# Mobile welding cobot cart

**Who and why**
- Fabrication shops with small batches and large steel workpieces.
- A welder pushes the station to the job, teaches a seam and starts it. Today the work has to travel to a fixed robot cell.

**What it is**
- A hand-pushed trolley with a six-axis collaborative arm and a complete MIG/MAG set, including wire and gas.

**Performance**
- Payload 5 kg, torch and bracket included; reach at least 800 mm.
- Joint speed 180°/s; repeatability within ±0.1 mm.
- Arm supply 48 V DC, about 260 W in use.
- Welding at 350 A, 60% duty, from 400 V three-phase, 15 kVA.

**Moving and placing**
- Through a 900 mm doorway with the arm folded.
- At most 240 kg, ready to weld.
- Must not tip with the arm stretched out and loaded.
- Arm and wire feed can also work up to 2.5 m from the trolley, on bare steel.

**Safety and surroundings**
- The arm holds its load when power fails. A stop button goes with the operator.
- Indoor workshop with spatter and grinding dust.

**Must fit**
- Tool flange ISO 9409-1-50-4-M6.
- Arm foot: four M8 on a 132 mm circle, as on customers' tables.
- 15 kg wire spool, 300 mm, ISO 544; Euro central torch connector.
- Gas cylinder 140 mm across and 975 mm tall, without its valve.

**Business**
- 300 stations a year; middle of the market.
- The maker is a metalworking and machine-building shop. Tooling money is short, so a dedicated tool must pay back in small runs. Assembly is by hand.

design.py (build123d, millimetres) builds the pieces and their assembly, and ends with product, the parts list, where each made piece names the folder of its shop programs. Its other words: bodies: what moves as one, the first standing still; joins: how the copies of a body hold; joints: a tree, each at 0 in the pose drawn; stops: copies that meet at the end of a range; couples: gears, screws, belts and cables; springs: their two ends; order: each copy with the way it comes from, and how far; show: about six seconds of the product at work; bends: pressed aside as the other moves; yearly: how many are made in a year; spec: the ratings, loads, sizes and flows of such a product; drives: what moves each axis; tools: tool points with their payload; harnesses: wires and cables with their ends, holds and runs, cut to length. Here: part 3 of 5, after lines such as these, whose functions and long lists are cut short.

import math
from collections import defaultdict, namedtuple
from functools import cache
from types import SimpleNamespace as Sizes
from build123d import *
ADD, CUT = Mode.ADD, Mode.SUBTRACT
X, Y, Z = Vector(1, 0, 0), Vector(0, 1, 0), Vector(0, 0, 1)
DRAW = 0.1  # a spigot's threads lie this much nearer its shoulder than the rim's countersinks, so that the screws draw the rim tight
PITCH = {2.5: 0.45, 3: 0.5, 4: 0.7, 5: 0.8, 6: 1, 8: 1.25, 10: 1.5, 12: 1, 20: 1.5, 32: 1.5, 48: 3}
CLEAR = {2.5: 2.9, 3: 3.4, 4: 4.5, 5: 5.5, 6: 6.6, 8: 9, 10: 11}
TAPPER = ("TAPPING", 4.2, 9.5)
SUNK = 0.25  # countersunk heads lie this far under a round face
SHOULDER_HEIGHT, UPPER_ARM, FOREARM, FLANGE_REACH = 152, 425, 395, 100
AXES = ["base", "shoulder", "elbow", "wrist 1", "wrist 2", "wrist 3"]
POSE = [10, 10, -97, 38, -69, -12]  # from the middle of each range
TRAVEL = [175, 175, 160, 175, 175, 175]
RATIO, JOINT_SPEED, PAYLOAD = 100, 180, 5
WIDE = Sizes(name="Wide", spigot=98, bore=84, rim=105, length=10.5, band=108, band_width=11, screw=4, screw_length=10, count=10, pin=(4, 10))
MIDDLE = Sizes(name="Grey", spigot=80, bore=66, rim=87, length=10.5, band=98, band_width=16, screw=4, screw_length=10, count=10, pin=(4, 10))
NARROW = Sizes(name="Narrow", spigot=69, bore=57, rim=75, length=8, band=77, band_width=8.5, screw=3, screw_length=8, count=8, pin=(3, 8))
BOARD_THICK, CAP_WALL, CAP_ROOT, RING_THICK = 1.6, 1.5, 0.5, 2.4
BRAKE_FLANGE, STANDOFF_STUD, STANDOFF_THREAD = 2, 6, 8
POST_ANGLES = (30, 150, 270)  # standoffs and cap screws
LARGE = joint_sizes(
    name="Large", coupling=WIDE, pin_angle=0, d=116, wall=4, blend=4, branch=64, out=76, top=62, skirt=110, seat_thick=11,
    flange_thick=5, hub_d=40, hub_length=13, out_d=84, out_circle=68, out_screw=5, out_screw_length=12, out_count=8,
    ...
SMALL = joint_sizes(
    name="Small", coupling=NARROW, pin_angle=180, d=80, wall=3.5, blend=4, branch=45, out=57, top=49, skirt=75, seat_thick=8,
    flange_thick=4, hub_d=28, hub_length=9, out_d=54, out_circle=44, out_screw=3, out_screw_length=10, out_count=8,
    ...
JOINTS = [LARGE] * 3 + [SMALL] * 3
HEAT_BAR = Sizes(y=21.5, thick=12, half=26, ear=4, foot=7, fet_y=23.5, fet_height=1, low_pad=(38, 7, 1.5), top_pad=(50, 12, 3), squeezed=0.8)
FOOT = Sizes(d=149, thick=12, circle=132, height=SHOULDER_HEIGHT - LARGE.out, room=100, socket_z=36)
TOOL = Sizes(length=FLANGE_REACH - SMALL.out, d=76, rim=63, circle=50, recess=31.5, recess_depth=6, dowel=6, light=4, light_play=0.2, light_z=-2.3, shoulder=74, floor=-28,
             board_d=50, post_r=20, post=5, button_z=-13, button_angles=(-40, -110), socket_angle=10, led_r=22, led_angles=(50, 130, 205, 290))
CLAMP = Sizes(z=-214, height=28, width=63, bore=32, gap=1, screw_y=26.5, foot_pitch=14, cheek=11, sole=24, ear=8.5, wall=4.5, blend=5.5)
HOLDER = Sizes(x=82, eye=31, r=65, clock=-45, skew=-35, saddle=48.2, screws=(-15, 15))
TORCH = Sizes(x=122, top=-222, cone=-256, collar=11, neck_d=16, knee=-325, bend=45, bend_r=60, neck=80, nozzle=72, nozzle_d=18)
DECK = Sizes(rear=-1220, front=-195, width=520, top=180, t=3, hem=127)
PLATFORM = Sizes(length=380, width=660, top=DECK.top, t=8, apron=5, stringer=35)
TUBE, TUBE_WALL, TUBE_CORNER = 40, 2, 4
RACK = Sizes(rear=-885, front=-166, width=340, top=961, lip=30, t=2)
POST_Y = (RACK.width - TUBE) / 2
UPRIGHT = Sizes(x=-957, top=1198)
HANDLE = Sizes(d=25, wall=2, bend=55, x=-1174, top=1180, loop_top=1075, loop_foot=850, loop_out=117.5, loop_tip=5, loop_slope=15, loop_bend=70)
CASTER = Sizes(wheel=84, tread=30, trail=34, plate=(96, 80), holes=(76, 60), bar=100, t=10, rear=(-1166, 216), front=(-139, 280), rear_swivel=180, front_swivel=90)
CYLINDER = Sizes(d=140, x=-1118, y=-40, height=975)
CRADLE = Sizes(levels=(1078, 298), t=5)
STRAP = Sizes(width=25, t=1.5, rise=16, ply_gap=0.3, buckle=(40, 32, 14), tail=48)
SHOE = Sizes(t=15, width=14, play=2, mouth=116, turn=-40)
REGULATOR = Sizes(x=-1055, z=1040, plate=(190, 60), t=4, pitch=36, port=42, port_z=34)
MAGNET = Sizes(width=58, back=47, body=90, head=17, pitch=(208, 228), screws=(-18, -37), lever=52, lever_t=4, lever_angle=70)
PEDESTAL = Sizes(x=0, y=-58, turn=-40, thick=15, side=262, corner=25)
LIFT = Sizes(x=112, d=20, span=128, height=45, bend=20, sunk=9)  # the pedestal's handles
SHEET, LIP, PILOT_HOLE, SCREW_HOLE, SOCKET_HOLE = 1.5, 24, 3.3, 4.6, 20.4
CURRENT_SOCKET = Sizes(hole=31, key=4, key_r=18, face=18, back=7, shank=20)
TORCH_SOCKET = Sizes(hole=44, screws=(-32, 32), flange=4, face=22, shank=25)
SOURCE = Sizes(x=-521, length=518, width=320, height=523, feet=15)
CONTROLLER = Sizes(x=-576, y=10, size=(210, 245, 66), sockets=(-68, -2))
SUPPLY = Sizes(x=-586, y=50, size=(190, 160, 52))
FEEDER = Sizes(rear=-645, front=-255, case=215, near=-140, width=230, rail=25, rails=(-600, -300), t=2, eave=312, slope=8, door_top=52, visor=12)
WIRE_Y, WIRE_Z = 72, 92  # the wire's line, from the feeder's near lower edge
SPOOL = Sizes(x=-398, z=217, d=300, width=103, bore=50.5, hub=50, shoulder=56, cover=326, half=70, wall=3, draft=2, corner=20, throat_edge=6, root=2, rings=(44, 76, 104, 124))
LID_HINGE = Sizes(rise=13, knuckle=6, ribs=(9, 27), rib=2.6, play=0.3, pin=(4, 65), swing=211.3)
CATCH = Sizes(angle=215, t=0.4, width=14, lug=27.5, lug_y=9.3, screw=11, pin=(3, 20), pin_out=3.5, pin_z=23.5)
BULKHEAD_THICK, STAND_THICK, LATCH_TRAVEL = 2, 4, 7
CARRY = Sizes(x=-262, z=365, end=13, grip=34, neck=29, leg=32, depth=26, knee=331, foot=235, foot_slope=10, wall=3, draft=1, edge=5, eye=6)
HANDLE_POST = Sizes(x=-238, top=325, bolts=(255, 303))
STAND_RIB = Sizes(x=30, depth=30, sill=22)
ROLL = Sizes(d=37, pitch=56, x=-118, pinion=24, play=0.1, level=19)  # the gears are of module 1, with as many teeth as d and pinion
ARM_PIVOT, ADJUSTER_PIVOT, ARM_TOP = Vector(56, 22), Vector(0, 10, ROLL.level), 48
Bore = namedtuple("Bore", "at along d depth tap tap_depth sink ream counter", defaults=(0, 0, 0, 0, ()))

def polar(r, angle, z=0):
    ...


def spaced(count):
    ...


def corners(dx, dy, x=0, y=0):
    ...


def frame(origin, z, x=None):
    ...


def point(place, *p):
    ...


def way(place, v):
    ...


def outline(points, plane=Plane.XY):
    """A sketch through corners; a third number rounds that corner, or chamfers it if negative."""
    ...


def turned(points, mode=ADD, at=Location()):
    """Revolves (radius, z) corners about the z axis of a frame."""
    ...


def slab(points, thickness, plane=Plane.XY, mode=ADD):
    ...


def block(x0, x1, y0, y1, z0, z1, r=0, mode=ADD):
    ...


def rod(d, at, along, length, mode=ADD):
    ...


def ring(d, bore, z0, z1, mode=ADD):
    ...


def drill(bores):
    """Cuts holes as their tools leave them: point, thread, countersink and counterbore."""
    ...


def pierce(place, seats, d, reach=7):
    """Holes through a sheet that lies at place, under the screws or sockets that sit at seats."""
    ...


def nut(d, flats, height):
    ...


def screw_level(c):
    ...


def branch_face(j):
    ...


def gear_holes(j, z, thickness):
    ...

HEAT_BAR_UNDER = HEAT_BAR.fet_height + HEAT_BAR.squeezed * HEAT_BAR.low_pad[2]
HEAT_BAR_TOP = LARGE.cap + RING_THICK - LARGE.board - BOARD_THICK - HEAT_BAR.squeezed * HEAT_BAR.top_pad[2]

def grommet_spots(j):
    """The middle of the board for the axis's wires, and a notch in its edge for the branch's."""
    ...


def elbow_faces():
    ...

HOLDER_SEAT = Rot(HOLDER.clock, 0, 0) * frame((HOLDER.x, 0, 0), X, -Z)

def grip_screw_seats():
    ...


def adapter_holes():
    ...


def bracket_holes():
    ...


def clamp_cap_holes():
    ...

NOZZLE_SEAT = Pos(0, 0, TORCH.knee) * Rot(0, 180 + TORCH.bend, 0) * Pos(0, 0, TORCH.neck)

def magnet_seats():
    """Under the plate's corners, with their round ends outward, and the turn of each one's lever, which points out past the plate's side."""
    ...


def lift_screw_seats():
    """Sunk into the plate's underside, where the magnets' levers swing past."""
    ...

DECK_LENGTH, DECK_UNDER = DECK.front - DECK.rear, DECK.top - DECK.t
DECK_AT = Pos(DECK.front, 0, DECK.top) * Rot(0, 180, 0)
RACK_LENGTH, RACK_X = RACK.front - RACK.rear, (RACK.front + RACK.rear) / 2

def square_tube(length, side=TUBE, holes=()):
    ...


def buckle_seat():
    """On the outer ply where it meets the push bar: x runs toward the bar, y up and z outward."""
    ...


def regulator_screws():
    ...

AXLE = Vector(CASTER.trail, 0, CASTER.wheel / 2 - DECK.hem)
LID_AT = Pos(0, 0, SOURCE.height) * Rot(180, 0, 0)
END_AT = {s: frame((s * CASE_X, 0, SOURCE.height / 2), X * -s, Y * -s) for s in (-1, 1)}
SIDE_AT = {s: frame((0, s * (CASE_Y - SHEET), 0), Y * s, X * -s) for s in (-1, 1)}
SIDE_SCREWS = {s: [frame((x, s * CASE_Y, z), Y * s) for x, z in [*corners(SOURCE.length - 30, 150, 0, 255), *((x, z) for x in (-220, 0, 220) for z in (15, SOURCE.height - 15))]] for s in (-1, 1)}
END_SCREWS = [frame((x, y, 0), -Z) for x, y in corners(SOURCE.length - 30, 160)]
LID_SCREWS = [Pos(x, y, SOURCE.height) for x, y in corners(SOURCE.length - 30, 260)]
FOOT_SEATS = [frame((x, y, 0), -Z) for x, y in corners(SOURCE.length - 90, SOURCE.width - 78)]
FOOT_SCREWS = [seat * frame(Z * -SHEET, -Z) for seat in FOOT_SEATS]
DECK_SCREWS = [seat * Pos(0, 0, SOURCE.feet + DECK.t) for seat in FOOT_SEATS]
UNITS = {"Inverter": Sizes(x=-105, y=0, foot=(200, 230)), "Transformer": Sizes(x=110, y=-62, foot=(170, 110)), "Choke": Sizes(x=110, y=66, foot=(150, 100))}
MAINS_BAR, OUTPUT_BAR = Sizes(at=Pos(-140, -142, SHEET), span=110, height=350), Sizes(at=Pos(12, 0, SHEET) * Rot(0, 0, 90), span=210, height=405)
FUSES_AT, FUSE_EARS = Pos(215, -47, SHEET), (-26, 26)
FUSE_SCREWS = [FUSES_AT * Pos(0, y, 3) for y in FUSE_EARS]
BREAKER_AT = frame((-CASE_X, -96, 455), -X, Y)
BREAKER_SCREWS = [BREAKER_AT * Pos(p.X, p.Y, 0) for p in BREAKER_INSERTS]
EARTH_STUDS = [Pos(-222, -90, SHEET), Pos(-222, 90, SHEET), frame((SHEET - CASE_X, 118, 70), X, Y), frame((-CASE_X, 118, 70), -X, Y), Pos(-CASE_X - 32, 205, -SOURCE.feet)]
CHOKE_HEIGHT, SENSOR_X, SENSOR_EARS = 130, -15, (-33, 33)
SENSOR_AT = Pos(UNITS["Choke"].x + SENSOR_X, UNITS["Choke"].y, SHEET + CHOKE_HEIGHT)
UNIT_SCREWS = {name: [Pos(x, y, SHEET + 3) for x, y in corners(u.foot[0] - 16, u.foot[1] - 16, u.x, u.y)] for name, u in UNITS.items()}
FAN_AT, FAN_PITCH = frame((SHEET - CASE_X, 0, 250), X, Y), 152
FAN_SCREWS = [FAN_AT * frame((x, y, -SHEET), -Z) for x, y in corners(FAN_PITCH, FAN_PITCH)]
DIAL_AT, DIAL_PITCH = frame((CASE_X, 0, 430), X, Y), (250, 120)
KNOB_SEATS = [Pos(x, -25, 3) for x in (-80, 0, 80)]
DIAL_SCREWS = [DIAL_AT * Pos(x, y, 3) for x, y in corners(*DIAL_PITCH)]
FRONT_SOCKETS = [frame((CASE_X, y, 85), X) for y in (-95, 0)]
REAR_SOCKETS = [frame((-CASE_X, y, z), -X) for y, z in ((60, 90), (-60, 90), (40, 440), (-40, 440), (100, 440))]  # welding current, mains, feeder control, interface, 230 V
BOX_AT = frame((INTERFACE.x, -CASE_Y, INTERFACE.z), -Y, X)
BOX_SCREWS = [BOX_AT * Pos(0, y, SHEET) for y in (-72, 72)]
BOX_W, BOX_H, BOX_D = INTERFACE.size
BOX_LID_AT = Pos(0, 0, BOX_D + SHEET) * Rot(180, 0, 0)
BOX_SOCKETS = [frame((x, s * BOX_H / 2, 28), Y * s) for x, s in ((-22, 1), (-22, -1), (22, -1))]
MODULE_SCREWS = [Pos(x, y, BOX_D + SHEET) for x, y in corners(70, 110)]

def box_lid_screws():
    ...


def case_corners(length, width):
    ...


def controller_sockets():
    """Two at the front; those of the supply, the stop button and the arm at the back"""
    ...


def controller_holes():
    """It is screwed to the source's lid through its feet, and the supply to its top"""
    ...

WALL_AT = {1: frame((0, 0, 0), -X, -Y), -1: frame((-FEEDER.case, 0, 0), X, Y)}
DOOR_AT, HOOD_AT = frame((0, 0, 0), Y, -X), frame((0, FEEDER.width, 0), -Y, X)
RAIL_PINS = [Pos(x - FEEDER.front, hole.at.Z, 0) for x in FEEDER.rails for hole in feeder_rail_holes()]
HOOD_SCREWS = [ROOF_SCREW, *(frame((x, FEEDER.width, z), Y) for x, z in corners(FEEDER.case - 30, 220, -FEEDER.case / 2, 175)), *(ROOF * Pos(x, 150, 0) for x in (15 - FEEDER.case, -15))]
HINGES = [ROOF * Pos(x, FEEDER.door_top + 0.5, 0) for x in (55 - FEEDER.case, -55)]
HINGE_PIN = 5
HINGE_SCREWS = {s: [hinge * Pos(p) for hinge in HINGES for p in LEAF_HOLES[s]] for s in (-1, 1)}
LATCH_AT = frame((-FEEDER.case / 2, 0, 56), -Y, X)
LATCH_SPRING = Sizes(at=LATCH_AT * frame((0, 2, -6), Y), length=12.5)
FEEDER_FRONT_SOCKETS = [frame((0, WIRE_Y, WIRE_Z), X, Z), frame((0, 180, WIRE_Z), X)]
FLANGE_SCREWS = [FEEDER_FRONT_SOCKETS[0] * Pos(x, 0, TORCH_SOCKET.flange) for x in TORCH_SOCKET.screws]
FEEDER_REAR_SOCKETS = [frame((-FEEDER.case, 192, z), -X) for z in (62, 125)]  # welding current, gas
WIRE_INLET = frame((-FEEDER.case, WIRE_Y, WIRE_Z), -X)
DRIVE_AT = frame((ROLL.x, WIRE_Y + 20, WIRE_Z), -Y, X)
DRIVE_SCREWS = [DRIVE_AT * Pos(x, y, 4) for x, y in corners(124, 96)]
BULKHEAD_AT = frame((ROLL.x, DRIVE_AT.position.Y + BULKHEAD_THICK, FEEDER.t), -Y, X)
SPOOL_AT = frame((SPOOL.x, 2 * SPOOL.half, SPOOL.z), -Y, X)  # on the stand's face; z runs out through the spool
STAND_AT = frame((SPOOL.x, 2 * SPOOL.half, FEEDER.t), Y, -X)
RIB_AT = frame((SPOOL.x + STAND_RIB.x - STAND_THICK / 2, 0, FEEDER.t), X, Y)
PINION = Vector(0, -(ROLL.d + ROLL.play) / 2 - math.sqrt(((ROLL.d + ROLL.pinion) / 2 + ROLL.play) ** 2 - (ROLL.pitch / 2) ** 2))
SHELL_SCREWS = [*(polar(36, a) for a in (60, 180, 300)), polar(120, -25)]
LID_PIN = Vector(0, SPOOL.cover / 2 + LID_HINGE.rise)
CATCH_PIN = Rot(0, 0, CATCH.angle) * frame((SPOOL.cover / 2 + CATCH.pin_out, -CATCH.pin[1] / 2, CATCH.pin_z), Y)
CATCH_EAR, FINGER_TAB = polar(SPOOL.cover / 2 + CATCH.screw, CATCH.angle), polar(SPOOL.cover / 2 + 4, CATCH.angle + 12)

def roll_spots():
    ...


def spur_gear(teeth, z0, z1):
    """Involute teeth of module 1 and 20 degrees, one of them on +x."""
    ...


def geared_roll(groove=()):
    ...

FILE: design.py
def make_feed_roll():
    """1.0 mm wire stands 0.2 proud of its V groove."""
    r, depth = ROLL.d / 2, 1
    return geared_roll([(r, 20 - depth), (r - depth, 20), (r, 20 + depth)])


def make_pressure_roll():
    return geared_roll()


def make_feed_pinion():
    with BuildPart() as part:
        spur_gear(ROLL.pinion, 12, 17.5)
        ring(ROLL.pinion - 6, 0, 17.5, 26)
        ring(10.1, 0, 12, 26, CUT)
    return part.part


def make_wire_inlet():
    """Funnels the live wire through the earthed wall to the drive's guide"""
    with BuildPart() as part:
        turned([(1.25, -25), (4, -25), (4, -12), (9, -4), (9, -SHEET - 0.2), (5.85, -SHEET - 0.2), (5.85, 0.2), (6.5, 0.2), (5.6, 3), (4.8, 3), (1.25, -12)])
    return part.part


def make_gas_valve():
    """Solenoid valve behind the wall, with its inlet through it"""
    with BuildPart() as part:
        block(-14, 14, -16, 16, -45, -SHEET, 3)
        turned([(0, -SHEET), (10, -SHEET), (10, 9), (5, 9), (5, 18), (0, 18)])
    return part.part


def make_spool_stand():
    """Slotted over the sill of its rib; the handle's post is welded along its front edge."""
    top, slot = SPOOL.z - FEEDER.t + 45, STAND_THICK / 2 + 0.1
    with BuildPart() as part:
        slab([(-172, 0), (-20, 0), (45, top - 70), (45, top), (-45, top), (-160, top - 80)], STAND_THICK)
        block(-STAND_RIB.x - slot, slot - STAND_RIB.x, 0, STAND_RIB.sill, 0, STAND_THICK, mode=CUT)
        pierce(STAND_AT, [SPOOL_AT], CLEAR[10])
        pierce(STAND_AT, [SPOOL_AT * Pos(p) for p in SHELL_SCREWS], CLEAR[4])
    return part.part


def make_stand_rib():
    """Runs up the stand's back; its sill takes the spool's moment across the base"""
    near, far, back, sill, top = 2 * FEEDER.t, FEEDER.width - 2 * FEEDER.t, 2 * SPOOL.half + STAND_THICK, STAND_RIB.sill, SPOOL.z + 15
    with BuildPart() as part:
        slab([(near, 0), (far, 0), (far, sill), (back + STAND_RIB.depth, sill, 10), (back + 10, top, 4), (back, top), (back, sill), (near, sill)], STAND_THICK)
    return part.part


def cover_body(inset, side):
    """A drafted drum with a square throat toward the feeder, from the parting at z = 0."""
    r, h, reach = SPOOL.cover / 2 - inset, SPOOL.half - inset, -FEEDER.case - SPOOL.x - 0.5 - inset
    with BuildPart() as body:
        with BuildSketch():
            with Locations((side * (reach + 40) / 2, -106)):
                RectangleRounded(reach - 40, 108 - 2 * inset, 12 - inset)
        extrude(amount=h - 24, taper=SPOOL.draft)
        fillet(body.faces().sort_by(Axis.Z)[-1].edges(), SPOOL.throat_edge - inset)
        turned([(0, 0), (r, 0), (r - h * math.tan(math.radians(SPOOL.draft)), h, SPOOL.corner - inset), (0, h)], at=Rot(0, 0, 90))
        fillet(body.edges(Select.NEW).filter_by(lambda e: e.center().Z > 1), SPOOL.root + inset)
    return body.part


def knuckle_places(side):
    """The shell's knuckles stand just outside the lid's."""
    return [x + (LID_HINGE.rib + LID_HINGE.play) * (side < 0) for x in LID_HINGE.ribs]


def knuckle_holes(side):
    """The hinge's pin is tight in the shell and free in the lid; the catch's pin is bonded into the lid."""
    (inner, outer), d = knuckle_places(side), LID_HINGE.pin[0] + (0.2 if side > 0 else -0.1)
    catch = [Bore(point(CATCH_PIN, Z * -0.5), way(CATCH_PIN, Z), CATCH.pin[0] + 0.1, CATCH.pin[1] + 1.5)] * (side > 0)
    return [Bore(LID_PIN + X * end * (outer + LID_HINGE.rib / 2), X * -end, d, outer - inner + LID_HINGE.rib + 0.5) for end in (-1, 1)] + catch


def knuckle():
    """A rib of the hinge, drafted both ways from the parting."""
    r, half, boss = SPOOL.cover / 2, LID_HINGE.rib / 2, LID_HINGE.knuckle
    with BuildPart() as rib:
        slab([(r - 6, 0), (LID_PIN.Y, 0), (LID_PIN.Y + 0.85 * boss, 0.5 * boss), (r - 6, 42)], 4 * half, Plane.YZ.offset(-2 * half))
        rod(2 * boss, LID_PIN - X * 2 * half, X, 4 * half)
        slab([(0.2 - half, -7), (half - 0.2, -7), (half, 0), (half - 0.5, 42), (0.5 - half, 42), (-half, 0)], 2 * r, Plane.XZ.offset(-2 * r), Mode.INTERSECT)
    return rib.part


def wire_outlet(side, mode):
    """A notch in the throat's end, at the parting."""
    level = WIRE_Z - SPOOL.z
    slab([(level - 9, 0), (level + 9, 0), (level + 7, 9), (level - 7, 9)], 12, Plane.YZ.offset(side * (-FEEDER.case - SPOOL.x - 3) - 6), mode)


def spool_cover(side, drilled=True):
    """side 1 is the lid with its rings, -1 the half on the stand. Swung right over, the lid rests on the shell."""
    skin, room, rib, r, t = cover_body(0, side), cover_body(SPOOL.wall, side), knuckle(), SPOOL.cover / 2, SPOOL.wall
    mirrored = lambda spots: [Vector(side * p.X, p.Y) for p in spots]
    ears = mirrored([FINGER_TAB if side > 0 else CATCH_EAR])
    with BuildPart() as part:
        add(skin)
        with Locations([(end * x, 0) for x in knuckle_places(side) for end in (-1, 1)]):
            add(rib)
        for ear in ears:
            with BuildSketch():
                SlotCenterPoint(ear * 0.92, ear, 24)
            extrude(amount=t)
        if side > 0:
            with BuildSketch():  # lugs for the catch's pin
                with Locations([Rot(0, 0, CATCH.angle) * Pos(r + 1, y) for y in (-CATCH.lug_y, CATCH.lug_y)]):
                    Rectangle(12, 2.6)
            extrude(amount=CATCH.lug, taper=1)
        add(room, mode=CUT)
        wire_outlet(side, CUT)
        if side > 0:
            turned([(0, SPOOL.half), (2.5, SPOOL.half), (1.6, SPOOL.half + 1), (0, SPOOL.half + 1)])
            for radius in SPOOL.rings:
                turned([(radius - 1.5, SPOOL.half), (radius + 1.5, SPOOL.half), (radius + 0.6, SPOOL.half + 1), (radius - 0.6, SPOOL.half + 1)])
        else:
            ring(SPOOL.shoulder + 1, 0, 0, SPOOL.half, CUT)
            for spot in ears + mirrored(SHELL_SCREWS):
                rod(CLEAR[4], spot, Z, SPOOL.half, CUT)
        if drilled:
            drill(knuckle_holes(side))
    return part.part


def make_lid_catch():
    """A leaf on the shell's ear, whose nose presses on a steel pin in the lid and yields to a pull of about 7 N"""
    t, x0, z0 = CATCH.t, CATCH.pin_out + CATCH.pin[0] / 2 + 0.1, CATCH.pin_z + 0.35
    leg = [(x0, z0), (x0 - 1.7, z0 + 1.7), (x0 + 3, z0 + 8.5)]
    with BuildPart() as part:
        slab([(18, 0), (x0, 0, 1), *leg, *((x + t, z + rise) for (x, z), rise in zip(leg[::-1], (-0.2, 0, 0.3))), (x0 + t, t, 1 - t), (18, t)], CATCH.width, Plane.XZ.offset(-CATCH.width / 2))
        rod(CLEAR[4], (CATCH.screw, 0, 0), Z, t, CUT)
    return part.part


def make_spool_lid():
    return spool_cover(1)


def make_spool_shell():
    return spool_cover(-1)


POST_FACE = 2 * SPOOL.half + STAND_THICK
HANDLE_POST_AT = Pos(HANDLE_POST.x, POST_FACE + FEEDER.rail / 2, FEEDER.t)
CARRY_AT = frame((CARRY.x, POST_FACE + CARRY.depth - CARRY.wall, CARRY.z), -Y, X)  # on the grip's axis, at the leg's open back
CARRY_BOLTS = [frame((HANDLE_POST.x, POST_FACE - CARRY.wall, z), -Y) for z in HANDLE_POST.bolts]


def handle_post_holes():
    return [Bore(Vector(0, -FEEDER.rail / 2, z - FEEDER.t), Y, CLEAR[6], FEEDER.rail + 0.5) for z in HANDLE_POST.bolts]


def make_handle_post():
    """Stands behind the spool cover and takes the feeder's weight from the handle to the base"""
    return square_tube(HANDLE_POST.top - FEEDER.t, FEEDER.rail, handle_post_holes())


def carry_body(inset):
    """A round grip on a leg that leans forward and then runs down the post to an open, slanted foot; drafted from the leg's back."""
    knee, foot = Vector(HANDLE_POST.x - CARRY.x, CARRY.knee - CARRY.z), CARRY.foot - CARRY.z
    half, neck, r, length = CARRY.leg / 2 - inset, CARRY.neck / 2 - inset, CARRY.grip / 2 - inset, CARRY_AT.position.Y - CARRY.end - inset
    across, edge = Z.cross(knee).normalized(), CARRY.edge - inset
    mitre = half * across.Y / (1 + across.X)
    with BuildPart() as body:
        extrude(outline([tuple(across * -neck)[:2], (knee.X - half, knee.Y - mitre, 12 + inset), (knee.X - half, foot - 10), (knee.X + half, foot - 10),
                         (knee.X + half, knee.Y + mitre, 20 - inset), tuple(across * neck)[:2]]), CARRY.depth - inset, taper=CARRY.draft)
        fillet(body.faces().sort_by(Axis.Z)[-1].edges().sort_by_distance((0, 0, CARRY.depth))[1:].sort_by(Axis.Y)[1:], edge)
        split(bisect_by=Plane((0, foot, 0), z_dir=Y.rotate(Axis.X, -CARRY.foot_slope)))
        turned([(0, 0), (r, 0), (r - length * math.tan(math.radians(CARRY.draft)), length, edge), (0, length)], at=Rot(0, 0, 120))
        fillet(body.edges().filter_by(lambda e: e.geom_type == GeomType.CIRCLE and abs(e.center().Z - CARRY.depth + inset) < 0.01 and e.arc_center.X ** 2 + e.arc_center.Y ** 2 < 0.01), CARRY.edge)
    return body.part


def make_carry_handle():
    """The feeder is carried to the work by it. Its grip is hollow, and its leg is a channel that sits round the post."""
    skin, room = carry_body(0), carry_body(CARRY.wall)
    with BuildPart() as part:
        add(skin)
        add(room, mode=CUT)
        rod(CARRY.eye, (0, 0, 0), Z, CARRY_AT.position.Y, CUT)  # where the long core is steadied
        pierce(CARRY_AT, CARRY_BOLTS, CLEAR[6])
    return part.part


def make_handle_nut():
    return nut(6, 10, 5.2)


SPOOL_FOOT = SPOOL.half - SPOOL.width / 2


def make_hub_spindle():
    """Its shoulder passes through the shell and bears on the stand."""
    with BuildPart() as part:
        turned([(0, -16), (5, -16, -1), (5, 0), (SPOOL.shoulder / 2, 0), (SPOOL.shoulder / 2, 10), (10, 10), (10, 110.1), (14, 110.1), (14, 116), (0, 116)])
    return part.part

def make_spool_hub():
    """Takes spool bores from 50.5, ISO 544."""
    top = SPOOL_FOOT + SPOOL.width
    with BuildPart() as part:
        turned([(10.05, 10.05), (52, 10.05), (52, SPOOL_FOOT), (SPOOL.hub / 2, SPOOL_FOOT), (SPOOL.hub / 2, top - 1, -1), (24, top - 1), (24, top + 10), (16, top + 10), (16, 110), (10.05, 110)])
        rod(9, (44.5, 0, SPOOL_FOOT), Z, 10)  # driving pin
    return part.part


def make_hub_nut():
    return nut(48, 66, 10)


def make_spindle_nut():
    return nut(10, 16, 8.4)


def make_cover_nut():
    return nut(4, 7, 3.2)


def make_wire_spool():
    """S 300 spool to ISO 544, wound full."""
    r, w = SPOOL.d / 2, SPOOL.width
    with BuildPart() as part:
        turned([(SPOOL.bore / 2, 0), (r, 0), (r, 5), (r - 12, 5), (r - 12, w - 5), (r, w - 5), (r, w), (SPOOL.bore / 2, w)])
        rod(10, (44.5, 0, 0), Z, 14, CUT)
    return part.part


# ================================================================ where each copy stands, and the order in which it goes in
places, bodies, pieces, joins, joints, couples, drives = defaultdict(list), defaultdict(list, cart=[]), {}, [], [], [], []
grommets = {}
LINKS = ["cart", "shoulder link", "upper arm", "forearm", "first wrist link", "second wrist link", "tool end"]


def copy(piece, place, body="cart"):
    places[piece].append(place)
    name = f"{piece}-{len(places[piece])}"
    bodies[body].append(name)
    return name


def put(names, origin=None, travel=60):
    step = {"put": [names] if isinstance(names, str) else list(names)}
    return step if origin is None else {**step, "from": origin, "travel": travel}


def group(name, steps, origin, travel):
    return [{"group": name, "steps": steps}, put("@" + name, origin, travel)]


def join(how, first, *others):
    joins.extend([first, other, how] for other in others)


def screw_in(piece, seats, body="cart", length=10):
    """Steps that drive a screw at each seat; those that point the same way go in together."""
    steps = {}
    for seat in seats:
        steps.setdefault(tuple(round(v, 3) + 0 for v in way(seat, Z)), put([], way(seat, Z), length + 10))["put"].append(copy(piece, seat, body))
    return list(steps.values())


def screws(kind, seats, body="cart"):
    """Standard screws; those into metal threads get medium thread locker."""
    standard, d, length = kind
    size = f"{d}x{length}" if standard == "TAPPING" else f"M{d}x{length}"
    piece = {"ISO4762": "Cap screw", "ISO10642": "Countersunk screw", "ISO7380": "Button screw", "TAPPING": "Tapping screw"}[standard] + " " + size
    pieces[piece] = {"bought": f"{standard} {size}"}
    return screw_in(piece, seats, body, length)


def earthing(seats):
    return screw_in("Earthing screw", seats)


def hinge(name, on, moves, place, **more):
    joints.append({"name": name, "type": "hinge", "on": on, "moves": moves, "at": place.position, "axis": way(place, Z), **more})


def fit_socket(piece, seat, *way_out):
    """A socket through a sheet wall, with its lock nut behind."""
    return [put(copy(piece, seat), way(seat, Z), 20), {"put": [copy("Lock nut", seat * Pos(0, 0, -SHEET - 5))], "path": [way(seat, Z * -25), *way_out]}]


def fit_current_socket(piece, seat, *way_out):
    """The lock nut clamps the wall between the socket's two shells."""
    behind = (("Socket back", -SHEET), ("Lock nut", -SHEET - CURRENT_SOCKET.back - 5))
    return [put([copy(piece, seat), copy(f"{piece} shell", seat)], way(seat, Z), 25),
            *({"put": [copy(name, seat * Pos(0, 0, z))], "path": [way(seat, Z * -25), *way_out]} for name, z in behind)]


# The arm's chain: each joint has the frame of its housing and that of its output.
PEDESTAL_AT = Pos(PEDESTAL.x, PEDESTAL.y, PLATFORM.top + MAGNET.body + MAGNET.head) * Rot(0, 0, PEDESTAL.turn)
FOOT_AT = PEDESTAL_AT * Pos(0, 0, PEDESTAL.thick) * Rot(0, 0, 90)
WRIST_STEP = frame((0, 0, -SMALL.out - SMALL.branch), X, Z)
HOUSINGS, OUTPUTS = [None] * 6, [None] * 6
OUTPUTS[0] = FOOT_AT * Pos(0, 0, SHOULDER_HEIGHT)
HOUSINGS[0] = OUTPUTS[0] * Rot(0, 0, POSE[0] - 135)
OUTPUTS[1] = HOUSINGS[0] * branch_face(LARGE) * Pos(0, 0, LARGE.out)
HOUSINGS[1] = OUTPUTS[1] * Rot(0, 0, 180 + POSE[1])
HOUSINGS[2] = HOUSINGS[1] * Pos(UPPER_ARM, 0, 0) * Rot(0, 0, 180)
OUTPUTS[2] = HOUSINGS[2] * Rot(0, 0, 180 + POSE[2])
ELBOW_AT = OUTPUTS[2] * Pos(0, 0, -LARGE.out - LARGE.branch)
HOUSINGS[3] = ELBOW_AT * Pos(FOREARM, 0, 0) * Rot(0, 180, 0)
OUTPUTS[3] = HOUSINGS[3] * Rot(0, 0, POSE[3])
HOUSINGS[4] = OUTPUTS[3] * WRIST_STEP
OUTPUTS[4] = HOUSINGS[4] * Rot(0, 0, POSE[4])
HOUSINGS[5] = OUTPUTS[4] * WRIST_STEP
OUTPUTS[5] = HOUSINGS[5] * Rot(0, 0, 180 + POSE[5])
TOOL_AT = OUTPUTS[5] * Pos(0, 0, -SMALL.out)
FLANGE_AT = TOOL_AT * Pos(0, 0, -TOOL.length)
TORCH_AT = FLANGE_AT * Pos(TORCH.x, 0, 0)
HOLDER_AT = ELBOW_AT * HOLDER_SEAT
FOOT_SOCKET = FOOT_AT * frame((LARGE.d / 2, 0, FOOT.socket_z), X)
TOOL_FITTINGS = [TOOL_AT * frame(polar(TOOL.d / 2, a, TOOL.button_z), polar(1, a), Z) for a in (*TOOL.button_angles, TOOL.socket_angle)]
SOURCE_AT = Pos(SOURCE.x, 0, DECK.top + SOURCE.feet)
CONTROLLER_AT = Pos(CONTROLLER.x, CONTROLLER.y, DECK.top + SOURCE.feet + SOURCE.height)
SUPPLY_AT = Pos(SUPPLY.x, SUPPLY.y, CONTROLLER_AT.position.Z + CONTROLLER.size[2])
FEEDER_AT = Pos(FEEDER.front, FEEDER.near, RACK.top + RACK.t + FEEDER.rail)
BUTTONS_AT = frame((UPRIGHT.x, POST_Y + TUBE / 2, 1005), Y, Z)
REGULATOR_AT = frame((REGULATOR.x, -POST_Y + TUBE / 2, REGULATOR.z), -Y, X)
WORK_CLAMP_AT = Pos(-70, 297, PLATFORM.top)
VALVE_AT = Pos(CYLINDER.x, CYLINDER.y, DECK.top + CYLINDER.height)


def build_cart():
    sides = (-POST_Y, POST_Y)
    deck, middle = copy("Deck", DECK_AT), Vector(DECK.front + PLATFORM.length / 2, 0, DECK.hem)
    platform = copy("Platform", Pos(middle.X, 0, PLATFORM.top - PLATFORM.t))
    aprons, cheeks = ([copy(piece, frame(middle + out * size / 2, -out, out.cross(Z))) for out in (-axis, axis)]
                      for piece, axis, size in (("Platform apron", X, PLATFORM.length), ("Platform cheek", Y, PLATFORM.width)))
    long = [copy("Deck stringer", frame((DECK.front, y, DECK_UNDER - TUBE / 2), -X, Y)) for y in sides]
    short = [copy("Platform stringer", frame((DECK.front + PLATFORM.apron, y, PLATFORM.top - PLATFORM.t - PLATFORM.stringer / 2), X, -Y)) for y in sides]
    bars = [copy("Rear caster bar", Pos(CASTER.rear[0], 0, DECK.hem)), copy("Front caster bar", Pos(CASTER.front[0], 0, DECK.hem))]
    ends = (RACK.rear + TUBE / 2, RACK.front - TUBE / 2)
    posts = [copy("Post", Pos(x, y, DECK.top)) for x in ends for y in sides]
    rails = [copy("Side rail", frame((RACK.rear + TUBE, y, RACK.top - TUBE / 2), X, -Y)) for y in sides]
    crosses = [copy("Cross rail", frame((x, TUBE / 2 - POST_Y, RACK.top - TUBE / 2), Y, X)) for x in ends]
    shelf = copy("Shelf", Pos(RACK_X, 0, RACK.top))
    runners = [copy("Feeder rail", frame((x, FEEDER.near, RACK.top + RACK.t + FEEDER.rail / 2), Y, -X)) for x in FEEDER.rails]
    uprights = [copy("Upright", Pos(UPRIGHT.x, y, DECK.top)) for y in sides]
    push_bars = [copy("Push bar", Pos(HANDLE.x, y, DECK.top)) for y in sides]
    loops = [copy("Loop handle", Pos(HANDLE.x, y, HANDLE.loop_foot)) for y in sides]
    cradles = [copy("Cradle", Pos(CYLINDER.x, CYLINDER.y, z)) for z in CRADLE.levels]
    shoe = copy("Cylinder shoe", Pos(CYLINDER.x, CYLINDER.y, DECK.top) * Rot(0, 0, SHOE.turn))
    plate = copy("Regulator plate", REGULATOR_AT * Pos(0, 0, -REGULATOR.t))
    plugs = [copy("Tube plug", Pos(UPRIGHT.x, y, UPRIGHT.top)) for y in sides]
    # MIG fillet welds; the butt weld between deck and platform is dressed flush under the posts
    join("weld", deck, platform, shoe, bars[0], *long, *posts, *uprights, *push_bars)
    join("weld", platform, *aprons, *cheeks, *short, *posts[2:])
    join("weld", aprons[0], deck, *long)
    join("weld", shelf, *rails, *crosses, *runners)
    join("weld", plate, uprights[0])
    for k in (0, 1):
        join("weld", bars[k], *(long, short)[k])
        join("weld", rails[k], posts[k], posts[k + 2])
        join("weld", crosses[k], posts[2 * k], posts[2 * k + 1])
        join("weld", push_bars[k], uprights[k], loops[k])
        join("weld", aprons[k], *cheeks, *short)
        join("weld", cheeks[k], bars[1])
        join("weld", cradles[k], *uprights)
        join("press", plugs[k], uprights[k])
    steps = [put(deck), put(long, -Z), put(platform, X), put(aprons, -Z), put(cheeks, -Z), put(short, -Z), put(bars, -Z), put(posts, Z), put(rails, Z), put(crosses, Z), put(shelf, Z), put(runners, Z),
             put(uprights, Z), put(shoe, Z), put(cradles, -X), put(plate, Y, 20), put(push_bars, -X), put(loops, -X), put(plugs, Z)]
    for runner, x in zip(runners, FEEDER.rails):
        for y, out in ((FEEDER.near, -Y), (FEEDER.near + FEEDER.width, Y)):
            plug = copy("Rail plug", frame((x, y, RACK.top + RACK.t + FEEDER.rail / 2), out, X))
            join("press", plug, runner)
            steps.append({"put": [plug], "path": [out * 16, Z * 60]})
    spots = [(x, side * y) for x, y in (CASTER.rear, CASTER.front) for side in (-1, 1)]
    for k, (x, y) in enumerate(spots, 1):
        top, carrier = Pos(x, y, DECK.hem), f"fork {k}"
        kind, turn = ("Caster", CASTER.rear_swivel) if k < 3 else ("Braked caster", math.copysign(CASTER.front_swivel, y))
        fork = top * Rot(0, 0, turn)
        axle = fork * frame(AXLE, Y)
        unit = [copy(f"{kind} plate", top), copy(f"{kind} fork", fork, carrier), copy(f"{kind} wheel", axle, f"wheel {k}")]
        hinge(f"swivel {k}", "cart", carrier, top * Pos(0, 0, -13))
        steps += [put(unit, -Z), *screws(("ISO4762", 8, 12), [top * frame((u, v, -4), -Z) for u, v in corners(*CASTER.holes)])]
        hinge(f"wheel {k}", carrier, f"wheel {k}", axle)
    return steps


def build_gas():
    cylinder, valve = copy("Gas cylinder", Pos(CYLINDER.x, CYLINDER.y, DECK.top)), copy("Cylinder valve", VALVE_AT)
    levels = [Pos(CYLINDER.x, CYLINDER.y, z + STRAP.rise) for z in CRADLE.levels]
    straps, buckles = [copy("Strap", level) for level in levels], [copy("Strap buckle", level * Location(buckle_seat())) for level in levels]
    join("rests", cylinder, "Deck-1")
    for strap in straps:
        join("tie", strap, cylinder, "Push bar-1", "Upright-2")
    return [put(copy("Regulator", REGULATOR_AT), -Y), *screws(("ISO4762", 6, 12), [REGULATOR_AT * frame(p - Z * REGULATOR.t, -Z) for p in regulator_screws()]),
            {"put": [cylinder, valve], "path": [Z * (SHOE.t + 5), X * -300]}, *({"put": [strap], "in_place": "tied"} for strap in straps), put(buckles, buckle_seat().z_dir, 20)]


def build_source():
    at = lambda seats: [SOURCE_AT * seat for seat in seats]
    feet = [copy("Rubber foot", seat) for seat in at(FOOT_SEATS)]
    knobs = [copy("Panel knob", SOURCE_AT * DIAL_AT * seat) for seat in KNOB_SEATS]
    base, rear, studs = copy("Source base", SOURCE_AT), copy("Source rear", SOURCE_AT * END_AT[-1]), [copy("Earth stud", seat) for seat in at(EARTH_STUDS)]
    for stud, sheet in zip(studs, (base, base, rear, rear, "Deck-1")):
        join("weld", stud, sheet)
    bars = [copy("Mains tie bar", SOURCE_AT * MAINS_BAR.at), copy("Output tie bar", SOURCE_AT * OUTPUT_BAR.at)]
    join("weld", base, *bars)
    steps = [put(base), put(studs[:2], Z), put(bars, Z), put(feet, -Z), *screws(("ISO4762", 6, 8), at(FOOT_SCREWS)),
             put(copy("Sense fuses", SOURCE_AT * FUSES_AT), Z), *screws(TAPPER, at(FUSE_SCREWS))]
    for name, unit in UNITS.items():
        steps += [put(copy(name, SOURCE_AT * Pos(unit.x, unit.y, SHEET)), Z), *screws(TAPPER, at(UNIT_SCREWS[name]))]
    steps += [put(copy("Current sensor", SOURCE_AT * SENSOR_AT), Z), *screws(("ISO7380", 4, 8), at(SENSOR_AT * Pos(x, 0, 3) for x in SENSOR_EARS)),
              put(copy("Source front", SOURCE_AT * END_AT[1]), X), *group("rear wall", [put(rear), put(studs[2], X), put(studs[3], -X)], -X, 60), *earthing(at(END_SCREWS)),
              {"put": [copy("Fan", SOURCE_AT * FAN_AT)], "path": [X * 26, Y * 300]}, *screws(TAPPER, at(FAN_SCREWS)),
              put(copy("Control panel", SOURCE_AT * DIAL_AT), X), *screws(TAPPER, at(DIAL_SCREWS)), put(knobs, X)]
    join("press", "Control panel-1", *knobs)
    mains = SOURCE_AT * REAR_SOCKETS[1]
    steps += [put(copy("Mains gland", mains), -X, 20), {"put": [copy("Mains gland nut", mains * Pos(0, 0, -SHEET - 6))], "path": [X * 25, Y * -400]}]
    for piece, seat in zip(("Plus socket", "Minus socket", "Plus socket"), at(FRONT_SOCKETS + REAR_SOCKETS)):
        steps += fit_current_socket(piece, seat, Y * 400)
    for piece, seat in zip(("Signal socket", "Signal socket", "Cable gland"), at(REAR_SOCKETS[2:])):
        steps += fit_socket(piece, seat, Y * 400)
    steps += [{"put": [copy("Main breaker", SOURCE_AT * BREAKER_AT)], "path": [X * 28, Y * -20, X * 24, Y * -200]}, *screws(("ISO7380", 3, 6), at(BREAKER_SCREWS))]
    controller = [copy("Controller", CONTROLLER_AT), *(copy("Controller socket", CONTROLLER_AT * seat) for seat in controller_sockets())]
    top = [put(copy("Source lid", SOURCE_AT * LID_AT)), put(controller, Z),
           *screws(("ISO7380", 4, 10), [CONTROLLER_AT * frame(hole.at - Z * SHEET, -Z) for hole in controller_holes().feet]), put(copy("Power supply", SUPPLY_AT), Z),
           *screws(("ISO4762", 4, 60), [SUPPLY_AT * Pos(x, y, SUPPLY.size[2] - 1) for x, y in case_corners(*SUPPLY.size[:2])])]
    steps += [*group("source top", top, Z, 60), *earthing(at(LID_SCREWS))]
    for piece, side in (("Source far side", 1), ("Source near side", -1)):
        steps += [put(copy(piece, SOURCE_AT * SIDE_AT[side]), Y * side), *earthing(at(SIDE_SCREWS[side]))]
    box = SOURCE_AT * BOX_AT
    steps += [put(copy("Interface tray", box), -Y), *earthing(at(BOX_SCREWS))]
    for seat in BOX_SOCKETS:
        steps += fit_socket("Signal socket", box * seat, Y * -80)
    lid = [put(copy("Interface lid", box * BOX_LID_AT)), put(copy("Interface module", box * Pos(0, 0, BOX_D)), Y), *screws(TAPPER, [box * seat for seat in MODULE_SCREWS])]
    steps += [*group("interface lid", lid, -Y, 70), *earthing(box * seat for seat in box_lid_screws())]
    return [put(studs[4], Z), *group("power source", steps, -Y, 500), *screws(("ISO4762", 6, 8), at(DECK_SCREWS))]


def build_wire_drive():
    drive, opened = FEEDER_AT * DRIVE_AT, {"latch": LATCH_TRAVEL, "door": 180}
    unit = [copy("Wire drive", drive), copy("Feed pinion", drive * Pos(PINION), "feed pinion"), copy("Pressure adjuster", drive * Pos(ADJUSTER_PIVOT), "adjuster")]
    hinge("feed", "cart", "feed pinion", drive * Pos(PINION + Z * ROLL.level))
    hinge("adjuster", "cart", "adjuster", drive * frame(ADJUSTER_PIVOT, X), range=[0, 90], after=opened, holds_by=[unit[2], "Pressure arm-1"])
    drives.append({"joint": "feed", "by": unit[:2], "rated": 3, "peak": 6, "speed": 1500})
    for k, side in ((1, -1), (2, 1)):
        arm, fork = f"pressure arm {k}", drive * Pos(0, 0, ROLL.level) * Rot(0, 90 - 90 * side, 0)
        unit.append(copy("Pressure arm", fork, arm))
        hinge(arm, "cart", arm, fork * frame(ARM_PIVOT, -Z), range=[0, 100], after={**opened, "adjuster": 90}, holds_by="hand")
        driver, mate, centre, teeth, turn = "feed", unit[1], PINION, ROLL.pinion, 0
        for piece, number, carrier in (("Feed roll", 2 * k - 1, "cart"), ("Pressure roll", 2 * k, arm)):
            spot, name = Vector(roll_spots()[number - 1]), f"roll {number}"
            line = math.degrees(math.atan2(spot.Y - centre.Y, spot.X - centre.X))
            turn = line + 180 + ((line - turn) * teeth + 180) / ROLL.d  # a gap to its driver's tooth
            unit.append(copy(piece, drive * Pos(spot) * Rot(0, 0, turn), f"feed {name}"))
            hinge(name, carrier, f"feed {name}", drive * Pos(spot + Z * ROLL.level))
            couples.append({"follows": name, "drive": driver, "ratio": -teeth / ROLL.d, "between": [unit[-1], mate]})
            driver, mate, centre, teeth = name, unit[-1], spot, ROLL.d
    return [put(unit, -Y, 220), *screws(TAPPER, [FEEDER_AT * seat for seat in DRIVE_SCREWS])]


def build_spool():
    axle = FEEDER_AT * SPOOL_AT
    parting = axle * Pos(0, 0, SPOOL.half)
    nuts = lambda place, spots, z: put([copy("Cover nut", place * frame(p - Z * z, -Z)) for p in spots], Y, 10)
    shell, pin = copy("Spool shell", parting * Rot(0, 180, 0)), copy("Lid pin", parting * frame(LID_PIN - X * LID_HINGE.pin[1] / 2, X))
    keeper = copy("Catch pin", parting * CATCH_PIN, "spool lid")
    join("press", pin, shell)
    join("glue", keeper, "Spool lid-1")
    hinge("spool", "cart", "spool", parting)
    hinge("spool lid", "cart", "spool lid", parting * frame(LID_PIN, -X), range=[0, LID_HINGE.swing], holds_by=["Lid catch-1", keeper])
    return [put(shell, -Y, 160), *screws(("ISO7380", 4, 12), [axle * Pos(p + Z * SPOOL.wall) for p in SHELL_SCREWS]), nuts(axle, SHELL_SCREWS, STAND_THICK),
            {"put": [copy("Wire inlet", FEEDER_AT * WIRE_INLET)], "path": [X * 30, Y * -200]},
            put([copy("Hub spindle", axle), copy("Spool hub", axle, "spool")], -Y, 160), put(copy("Spindle nut", axle * frame((0, 0, -STAND_THICK), -Z)), Y, 20),
            put(copy("Wire spool", axle * Pos(0, 0, SPOOL_FOOT), "spool"), -Y, 160), put(copy("Hub nut", axle * Pos(0, 0, SPOOL_FOOT + SPOOL.width), "spool"), -Y),
            put(copy("Spool lid", parting, "spool lid"), -Y, 100), put(pin, -X, 80), put(keeper, way(parting * CATCH_PIN, -Z), 25),
            put(copy("Lid catch", parting * Rot(0, 0, CATCH.angle) * Pos(SPOOL.cover / 2, 0, 0)), -Y, 100), *screws(("ISO7380", 4, 8), [parting * Pos(CATCH_EAR + Z * CATCH.t)]),
            nuts(parting, [CATCH_EAR], SPOOL.wall)]


def build_door():
    latch, seats = FEEDER_AT * LATCH_AT, {side: [FEEDER_AT * seat for seat in some] for side, some in HINGE_SCREWS.items()}
    door = copy("Feeder door", FEEDER_AT * DOOR_AT, "door")
    lock = [copy("Door pull", latch, "door"), copy("Door slide", latch, "latch"), copy("Latch spring", FEEDER_AT * LATCH_SPRING.at, "door")]
    join("snap", lock[0], door)
    hinge("door", "cart", "door", FEEDER_AT * HINGES[0] * frame((0, 0, HINGE_PIN), -X), range=[0, 180], after={"latch": LATCH_TRAVEL}, holds_by=[lock[1], "Feeder base-1"])
    joints.append({"name": "latch", "type": "slide", "on": "door", "moves": "latch", "at": point(latch, Z * -5), "axis": Z, "range": [0, LATCH_TRAVEL]})
    tilted_in = {"put": lock, "turn": {"at": point(latch, 0, -21, 0), "axis": X, "angle": 30}, "path": [Z * 4, way(latch * Rot(30, 0, 0), Y * 50)]}
    return [{"group": "latched door", "steps": [put(door), tilted_in]}, {"put": ["@latched door"], "path": [Z * 8, (Z - Y) * 40]},
            *(put([copy("Hinge leaf", FEEDER_AT * seat), copy("Hinge flap", FEEDER_AT * seat, "door")], Z) for seat in HINGES),
            *screw_in("Hinge screw", seats[1]), *screw_in("Hinge screw", seats[-1], "door")]


def build_feeder():
    at = lambda seats: [FEEDER_AT * seat for seat in seats]
    base = copy("Feeder base", FEEDER_AT)
    walls = [copy(piece, FEEDER_AT * place) for piece, place in (("Stand rib", RIB_AT), ("Spool stand", STAND_AT), ("Bulkhead", BULKHEAD_AT), ("Feeder front", WALL_AT[1]), ("Feeder rear", WALL_AT[-1]))]
    join("weld", base, *walls)  # MIG fillet welds at the stand and its rib, spot welds through the others' lips
    post, plug = copy("Handle post", FEEDER_AT * HANDLE_POST_AT), copy("Rail plug", FEEDER_AT * HANDLE_POST_AT * Pos(0, 0, HANDLE_POST.top - FEEDER.t))
    handle = [put(plug, Z), put(copy("Carry handle", FEEDER_AT * CARRY_AT), -Y, 160), *screws(("ISO7380", 6, 35), at(CARRY_BOLTS)),
              put([copy("Handle nut", seat * frame(Z * (-CARRY.wall - FEEDER.rail), -Z)) for seat in at(CARRY_BOLTS)], Y, 15)]
    pins = [copy("Feeder pin", seat * Pos(0, 0, -FEEDER.rail)) for seat in at(RAIL_PINS)]
    join("weld", walls[1], walls[0])
    join("weld", post, base, walls[1])
    join("press", plug, post)
    for k, pin in enumerate(pins):
        join("press", pin, f"Feeder rail-{k // 2 + 1}")
    join("rests", base, "Feeder rail-1", "Feeder rail-2")  # it lifts off its pins, to follow the arm and its pedestal to a workpiece
    join("snap", "Wire inlet-1", walls[-1])
    torch, control, current, gas = at(FEEDER_FRONT_SOCKETS + FEEDER_REAR_SOCKETS)
    steps = [put(pins, Z), *group("feeder chassis", [put(base), *(put(wall, Z) for wall in walls), put(post, Z)], Z, 100), *handle,
             put([copy("Torch socket", torch), copy("Torch socket flange", torch)], X, 30), *screws(TAPPER, at(FLANGE_SCREWS)),
             *fit_socket("Signal socket", control, Z * 350), *fit_current_socket("Plus socket", current, Z * 350),
             {"put": [copy("Gas valve", gas)], "path": [X * 50, Z * 350]}, put(copy("Lock nut", gas), -X, 22), *build_spool(), *build_wire_drive(),
             put(copy("Feeder hood", FEEDER_AT * HOOD_AT), Y + Z), *earthing(at(HOOD_SCREWS)), *build_door()]
    buttons = [copy("Button box magnet", BUTTONS_AT), copy("Button box", BUTTONS_AT), copy("Stop button", BUTTONS_AT * Pos(32, 0, 44))]
    join("magnet", buttons[0], "Upright-2")
    return [*steps, put(buttons, Y)]


def dowel(c, place, seat, body):
    """A coupling's size of dowel, pressed into the copy seat."""
    size = "{}x{}".format(*c.pin)
    pieces[f"Dowel {size}"] = {"bought": f"ISO2338 {size}"}
    pin = copy(f"Dowel {size}", place, body)
    join("press", pin, seat)
    return pin


def clock(c, face, seat, body, angle=0):
    """The step that presses the clocking pin into the spigot that stands on face."""
    place = face * frame(polar(c.rim / 2 - 0.5 - c.pin[1], angle, screw_level(c)), polar(1, angle))
    return put(dowel(c, place, seat, body), way(place, Z), 15)


def fasten_driver(k, body):
    """Three screws hold the board; on the large joints, two of them hold the heat bar too."""
    j = JOINTS[k]
    top, up = HOUSINGS[k] * Pos(0, 0, j.board + BOARD_THICK), way(HOUSINGS[k], Z)
    seats = [top * Pos(polar(j.post_r, a)) for a in POST_ANGLES]
    if j is SMALL:
        return screws(("ISO4762", 3, 8), seats, body)
    bar = copy("Heat bar", top, body)
    pads = [copy("Bridge pad", top * Pos(0, HEAT_BAR.fet_y, HEAT_BAR_UNDER - HEAT_BAR.low_pad[2]), body), copy("Cap pad", top * Pos(0, HEAT_BAR.y, HEAT_BAR_TOP), body)]
    join("glue", bar, *pads)
    return [*group(f"{AXES[k]} heat bar", [put(bar), put(pads[0], -up), put(pads[1], up)], up, 60),
            *screws(("ISO4762", 3, 12), [seat * Pos(0, 0, HEAT_BAR.ear) for seat in seats[:2]], body), *screws(("ISO4762", 3, 8), seats[2:], body)]


def fit_grommet(k, which, body):
    """The step that snaps a grommet into a driver, round the wires that lie there."""
    j, at = JOINTS[k], HOUSINGS[k]
    grommet = grommets[k, which] = copy(f"{j.name} wire grommet", at * Pos(grommet_spots(j)[which] + Z * j.board), body)
    join("snap", grommet, f"{j.name} driver board-{k % 3 + 1}")
    return put(grommet, way(at, Z), 40)


def build_joint(k):
    """One joint as a unit, with its cap still off. The first two stand on their outputs; the others carry theirs."""
    j, name, at, out = JOINTS[k], AXES[k], HOUSINGS[k], OUTPUTS[k]
    shell, driven = (LINKS[k + 1], LINKS[k]) if k < 2 else (LINKS[k], LINKS[k + 1])
    fast, up, down = f"{name} rotor", way(at, Z), way(at, -Z)
    part = lambda piece, body=shell, z=0: copy(f"{j.name} {piece}", (out if body == driven else at) * Pos(0, 0, z), body)
    case, can, plate, coil, seal = (part(piece) for piece in ("housing", "motor can", "bearing plate", "stator", "seam ring"))
    shaft, magnets, wave, track = (part(piece, fast) for piece in ("motor shaft", "rotor", "wave generator", "motor encoder ring"))
    flange, tube, cup, slow_track = (part(piece, driven) for piece in ("output flange", "wire tube", "gear output", "output encoder ring"))
    front, rear = ([part("bearing inner", fast, z), part("bearing outer", shell, z)] for z in (j.front_bearing, j.rear_bearing))
    posts = [copy(f"{j.name} standoff", at * Rot(0, 0, a) * Pos(j.post_r, 0, j.can_top + BRAKE_FLANGE) * Rot(0, 0, 30), shell) for a in POST_ANGLES]
    join("glue", coil, can)
    steady = [part("tube bearing inner", driven, j.tube_shoulder), part("tube bearing outer", fast, j.tube_shoulder)]
    lip, board = part("shaft seal", driven, j.seal_foot), part("driver board", shell, j.board)
    gear_lip, clip = copy(f"{j.name} gear seal", at * frame(Z * j.gear_seal_top, -Z), shell), part("circlip", fast, j.wave_foot - j.clip.thick)
    pin = copy(f"{j.name} diamond pin", out * Pos(j.out_circle / 2, 0, j.floor), driven)
    join("press", pin, flange)
    join("glue", shaft, magnets, wave, track)
    join("glue", tube, flange, slow_track)
    join("press", shaft, front[0], rear[0])
    join("press", lip, flange)
    join("press", gear_lip, plate)
    join("snap", clip, shaft)
    join("glue", front[1], plate)  # retaining compound
    join("press", seal, case)
    motor = [put(can), put(coil, down), put(part("wave spring", shell, j.rear_bearing + j.bearing.width), down),
             *group(f"{name} rotor", [put(shaft), put(magnets, down), put(front, down), put(rear, up)], down, 100),
             *group(f"{name} plate", [put(plate), put(gear_lip, up)], down, 60), put(wave, down), put(clip, down),
             put([part("brake"), part("brake disc", fast)], up), put(posts, up), put(track, up)]
    steps = [put(case), clock(j.coupling, at * branch_face(j), case, shell, j.pin_angle), *group(f"{name} motor", motor, down, 130), put([part("gear ring"), cup], down),
             *screws(("ISO4762", j.screw, j.screw_length), [at * frame(hole.at, -Z) for hole in gear_holes(j, j.gear_ring, 0)], shell), put(seal, down),
             *group(f"{name} output", [put(flange), put(lip, up), put(tube, up), put(pin, up)], down, 130),
             *screws(("ISO4762", j.out_screw, j.out_screw_length), [out * frame(polar(j.out_circle / 2, a, j.floor), -Z) for a in spaced(j.out_count)], driven),
             put(steady, up), put(part("ring shim", driven, j.ring_foot), up), put(slow_track, up),
             put([copy("Board shim", at * Pos(polar(j.post_r, a, j.post_top)), shell) for a in POST_ANGLES], up), put(board, up), *fasten_driver(k, shell)]
    # The range is the bare arm's; on the cart, programs keep clear of the rack and within the torch cable's reach.
    hinge(name, LINKS[k], LINKS[k + 1], at * Pos(0, 0, j.gear_ring + 3), range=[-TRAVEL[k] - POSE[k], TRAVEL[k] - POSE[k]])
    hinge(fast, shell, fast, at * Pos(0, 0, j.stator_foot))
    couples.append({"follows": fast, "drive": name, "ratio": RATIO if k < 2 else -RATIO, "between": [wave, cup], "unit": True})
    drives.append({"joint": name, "by": [coil, magnets], "rated": j.rated, "peak": j.peak, "speed": JOINT_SPEED, "brake": True})
    return steps


def close_coupling(c, face, body):
    """Radial screws through the rim into the spigot that stands on face; the band is then stretched over them."""
    seats = [face * frame(polar(c.rim / 2 - SUNK + DRAW, a, screw_level(c)), polar(1, a)) for a in spaced(c.count)]
    return [*screws(("ISO10642", c.screw, c.screw_length), seats, body), {"put": [copy(f"{c.name} band", face, body)], "in_place": "opened"}]


def build_tool_end():
    body, up = LINKS[6], way(TOOL_AT, Z)
    steps = [put(copy("Tool body", TOOL_AT, body)), put([copy("Tool standoff", TOOL_AT * Pos(polar(TOOL.post_r, a, TOOL.floor)), body) for a in POST_ANGLES], up),
             put(copy("Tool board", TOOL_AT * Pos(0, 0, TOOL.floor + TOOL.post), body), up),
             *screws(("ISO4762", 3, 5), [TOOL_AT * Pos(polar(TOOL.post_r, a, TOOL.floor + TOOL.post + BOARD_THICK)) for a in POST_ANGLES], body)]
    steps += [put(copy(piece, seat, body), way(seat, Z), 20) for piece, seat in zip(("Wrist button", "Wrist button", "Tool socket"), TOOL_FITTINGS)]
    for a in TOOL.led_angles:
        pipe = copy("Light pipe", TOOL_AT * Rot(0, 0, a), body)
        join("glue", pipe, "Tool body-1")
        steps.append({"put": [pipe], "path": [way(TOOL_AT, polar((NARROW.bore - TOOL.shoulder) / 2, a)), up * 35]})
    join("glue", "Light ring-1", "Tool body-1")
    return [*steps, put(copy("Light ring", TOOL_AT * Pos(0, 0, -TOOL.light), body), up), clock(NARROW, TOOL_AT, "Tool body-1", body)]

def build_arm():
    pedestal = [put(copy("Pedestal plate", PEDESTAL_AT)), put([copy("Lift handle", PEDESTAL_AT * Pos(x, 0, PEDESTAL.thick)) for x in (-LIFT.x, LIFT.x)], Z),
                *screws(("ISO4762", 8, 16), [PEDESTAL_AT * seat for seat in lift_screw_seats()])]
    for seat, lever in magnet_seats():
        top = PEDESTAL_AT * seat
        magnet = [copy("Magnet", top * Pos(0, 0, -MAGNET.head - MAGNET.body)), copy("Magnet head", top * Pos(0, 0, -MAGNET.head)),
                  copy("Magnet lever", top * Pos(0, 0, -MAGNET.lever_t - 0.5) * Rot(0, 0, lever))]
        join("magnet", magnet[0], "Platform-1")
        pedestal += [put(magnet, -Z), *screws(("ISO4762", 6, 16), [top * Pos(x, 0, PEDESTAL.thick - 6) for x in MAGNET.screws])]
    steps = [*group("pedestal", pedestal, Z, 100), put(copy("Foot", FOOT_AT), Z),
             *screws(("ISO4762", 8, 25), [FOOT_AT * Pos(polar(FOOT.circle / 2, a, FOOT.thick)) for a in spaced(4)]), put(copy("Arm socket", FOOT_SOCKET), way(FOOT_SOCKET, Z), 20)]

    def add_joint(k, c, face, side, body):
        steps.extend(group(f"{AXES[k]} joint", build_joint(k), way(face, Z * side), 40) + close_coupling(c, face, body))

    def add_tube(piece, c, face, body):
        steps.extend([put(copy(piece, face, body), way(face, Z), 40), *close_coupling(c, face, body)])

    branches = [at * branch_face(j) for at, j in zip(HOUSINGS, JOINTS)]
    elbow_in, elbow_out = (ELBOW_AT * face for face in elbow_faces())
    foot_top = FOOT_AT * Pos(0, 0, FOOT.height)
    steps.append(clock(WIDE, foot_top, "Foot-1", LINKS[0]))
    add_joint(0, WIDE, foot_top, 1, LINKS[0])
    add_joint(1, WIDE, branches[0], 1, LINKS[1])
    add_tube("Upper arm tube", WIDE, branches[1], LINKS[2])
    add_joint(2, WIDE, branches[2], -1, LINKS[2])
    elbow = [put(copy("Elbow", ELBOW_AT, LINKS[3])), clock(WIDE, elbow_in, "Elbow-1", LINKS[3]), clock(MIDDLE, elbow_out, "Elbow-1", LINKS[3])]
    steps += group("pinned elbow", elbow, way(elbow_in, -Z), 40) + close_coupling(WIDE, elbow_in, LINKS[3])
    add_tube("Forearm tube", MIDDLE, elbow_out, LINKS[3])
    for k in (3, 4, 5):
        add_joint(k, NARROW, branches[k], -1, LINKS[k])
    steps += group("tool end", build_tool_end(), way(TOOL_AT, -Z), 40) + close_coupling(NARROW, TOOL_AT, LINKS[6])
    for k, (at, j) in enumerate(zip(HOUSINGS, JOINTS)):
        body = LINKS[k + 1 if k < 2 else k]
        steps += [fit_grommet(k, which, body) for which in (0, 1)]
        steps += [put(copy(f"{j.name} {piece}", at * Pos(0, 0, z), body), way(at, Z), 20) for piece, z in (("cap gasket", j.top), ("cap", j.cap), ("cap ring", j.cap + CAP_WALL))]
        steps += screws(("ISO7380", j.cap_screw, 10), [at * Pos(polar(j.cap_screw_r, a, j.cap + CAP_WALL + RING_THICK / 2)) for a in POST_ANGLES], body)
    return steps


def build_torch():
    body, down, outward = LINKS[6], way(FLANGE_AT, -Z), way(FLANGE_AT, X)
    part = lambda piece, place=FLANGE_AT: copy(piece, place, body)
    sunk = lambda holes, place=FLANGE_AT: [place * frame(h.at + h.along * (h.counter[1] if h.counter else 0), -h.along) for h in holes]
    clamp = TORCH_AT * Pos(0, 0, CLAMP.z)
    pin, saddle, lid = part("Dowel", FLANGE_AT * Pos(TOOL.circle / 2, 0, -5.5)), part("Clamp saddle", clamp * Rot(0, 0, 180)), part("Clamp cap", clamp)
    torch = [part("Torch", TORCH_AT), part("Neck nut", TORCH_AT * Pos(0, 0, TORCH.cone)), part("Nozzle", TORCH_AT * NOZZLE_SEAT)]
    join("press", pin, "Tool body-1")
    join("clamp", lid, torch[0])
    return [put(copy("Conduit holder", HOLDER_AT, LINKS[3]), way(HOLDER_AT, X)),
            *screws(("ISO7380", 4, 8), [HOLDER_AT * frame((HOLDER.saddle, 0, z), X) for z in HOLDER.screws], LINKS[3]),
            put(pin, down), put(part("Grip adapter"), down), *screws(("ISO4762", 6, 12), sunk(adapter_holes().bolts), body),
            put(part("Grip"), down), *screws(("ISO10642", 4, 20), [FLANGE_AT * seat for seat in grip_screw_seats()], body),
            put(part("Torch bracket"), down), *screws(("ISO4762", 5, 20), sunk(bracket_holes().grip), body),
            put(saddle, outward), *screws(("ISO4762", 5, 20), sunk(bracket_holes().clamp), body),
            put(torch, outward, 30), put(lid, outward), *screws(("ISO4762", 5, 20), sunk(clamp_cap_holes(), clamp), body)]


TORCH_PLUG = FEEDER_AT * FEEDER_FRONT_SOCKETS[0] * Pos(0, 0, TORCH_SOCKET.face)
CURRENT_PLUGS = [seat * Pos(0, 0, CURRENT_SOCKET.face) for seat in (SOURCE_AT * FRONT_SOCKETS[1], SOURCE_AT * REAR_SOCKETS[0], FEEDER_AT * FEEDER_REAR_SOCKETS[0])]


def build_plugs():
    ways_out = ([Y * 80, X * 110, Y * 500], [Z * 600, X * 60, Y * 500], [Y * 500])
    join("magnet", "Work clamp-1", "Platform-1")
    return [put(copy("Work clamp", WORK_CLAMP_AT), Z), put(copy("Torch plug", TORCH_PLUG), X),
            *({"put": [copy("Current plug", seat)], "path": [way(seat, Z * 22), *path]} for seat, path in zip(CURRENT_PLUGS, ways_out))]


order = build_cart() + build_arm() + build_source() + build_feeder() + build_gas() + build_torch() + build_plugs()

# ================================================================ what each piece is
WHITE, BLACK, STEEL, ALLOY, THIN = "#f1f1ed paint", "#141416 paint", "mild steel S235", "aluminium 6061-T6", "steel DC01"


def thread(d, start, end, male=False):
    return {"male": male, "d": d, "pitch": PITCH.get(d, 2), "from": Vector(start), "to": Vector(end)}


def threads(*holes):
    return [thread(b.tap, b.at, b.at + b.along * b.tap_depth) for some in holes for b in some if b.tap]


def made(material, finish, *names, **more):
    for name in names:
        pieces[name] = {"folder": name.lower().replace(" ", "_"), "material": material, "finish": finish, **more}


def bought(what, *parts):
    """A unit as it is sold; each of its parts is (piece, material, finish, grams) and its threads, if it has any."""
    for name, material, finish, grams, *cut in parts:
        pieces[name] = {"bought": what, "material": material, "finish": finish, "grams": grams, **({"threads": cut} if cut else {})}


def bought_standoff(name, length):
    bought(f"hexagon spacer M3 x {length:g}, male-female", (name, "brass", "brass", round(length / 5), thread(3, Z * 0, Z * -STANDOFF_STUD, True), thread(3, Z * length, Z * max(length - STANDOFF_THREAD, 0.8))))
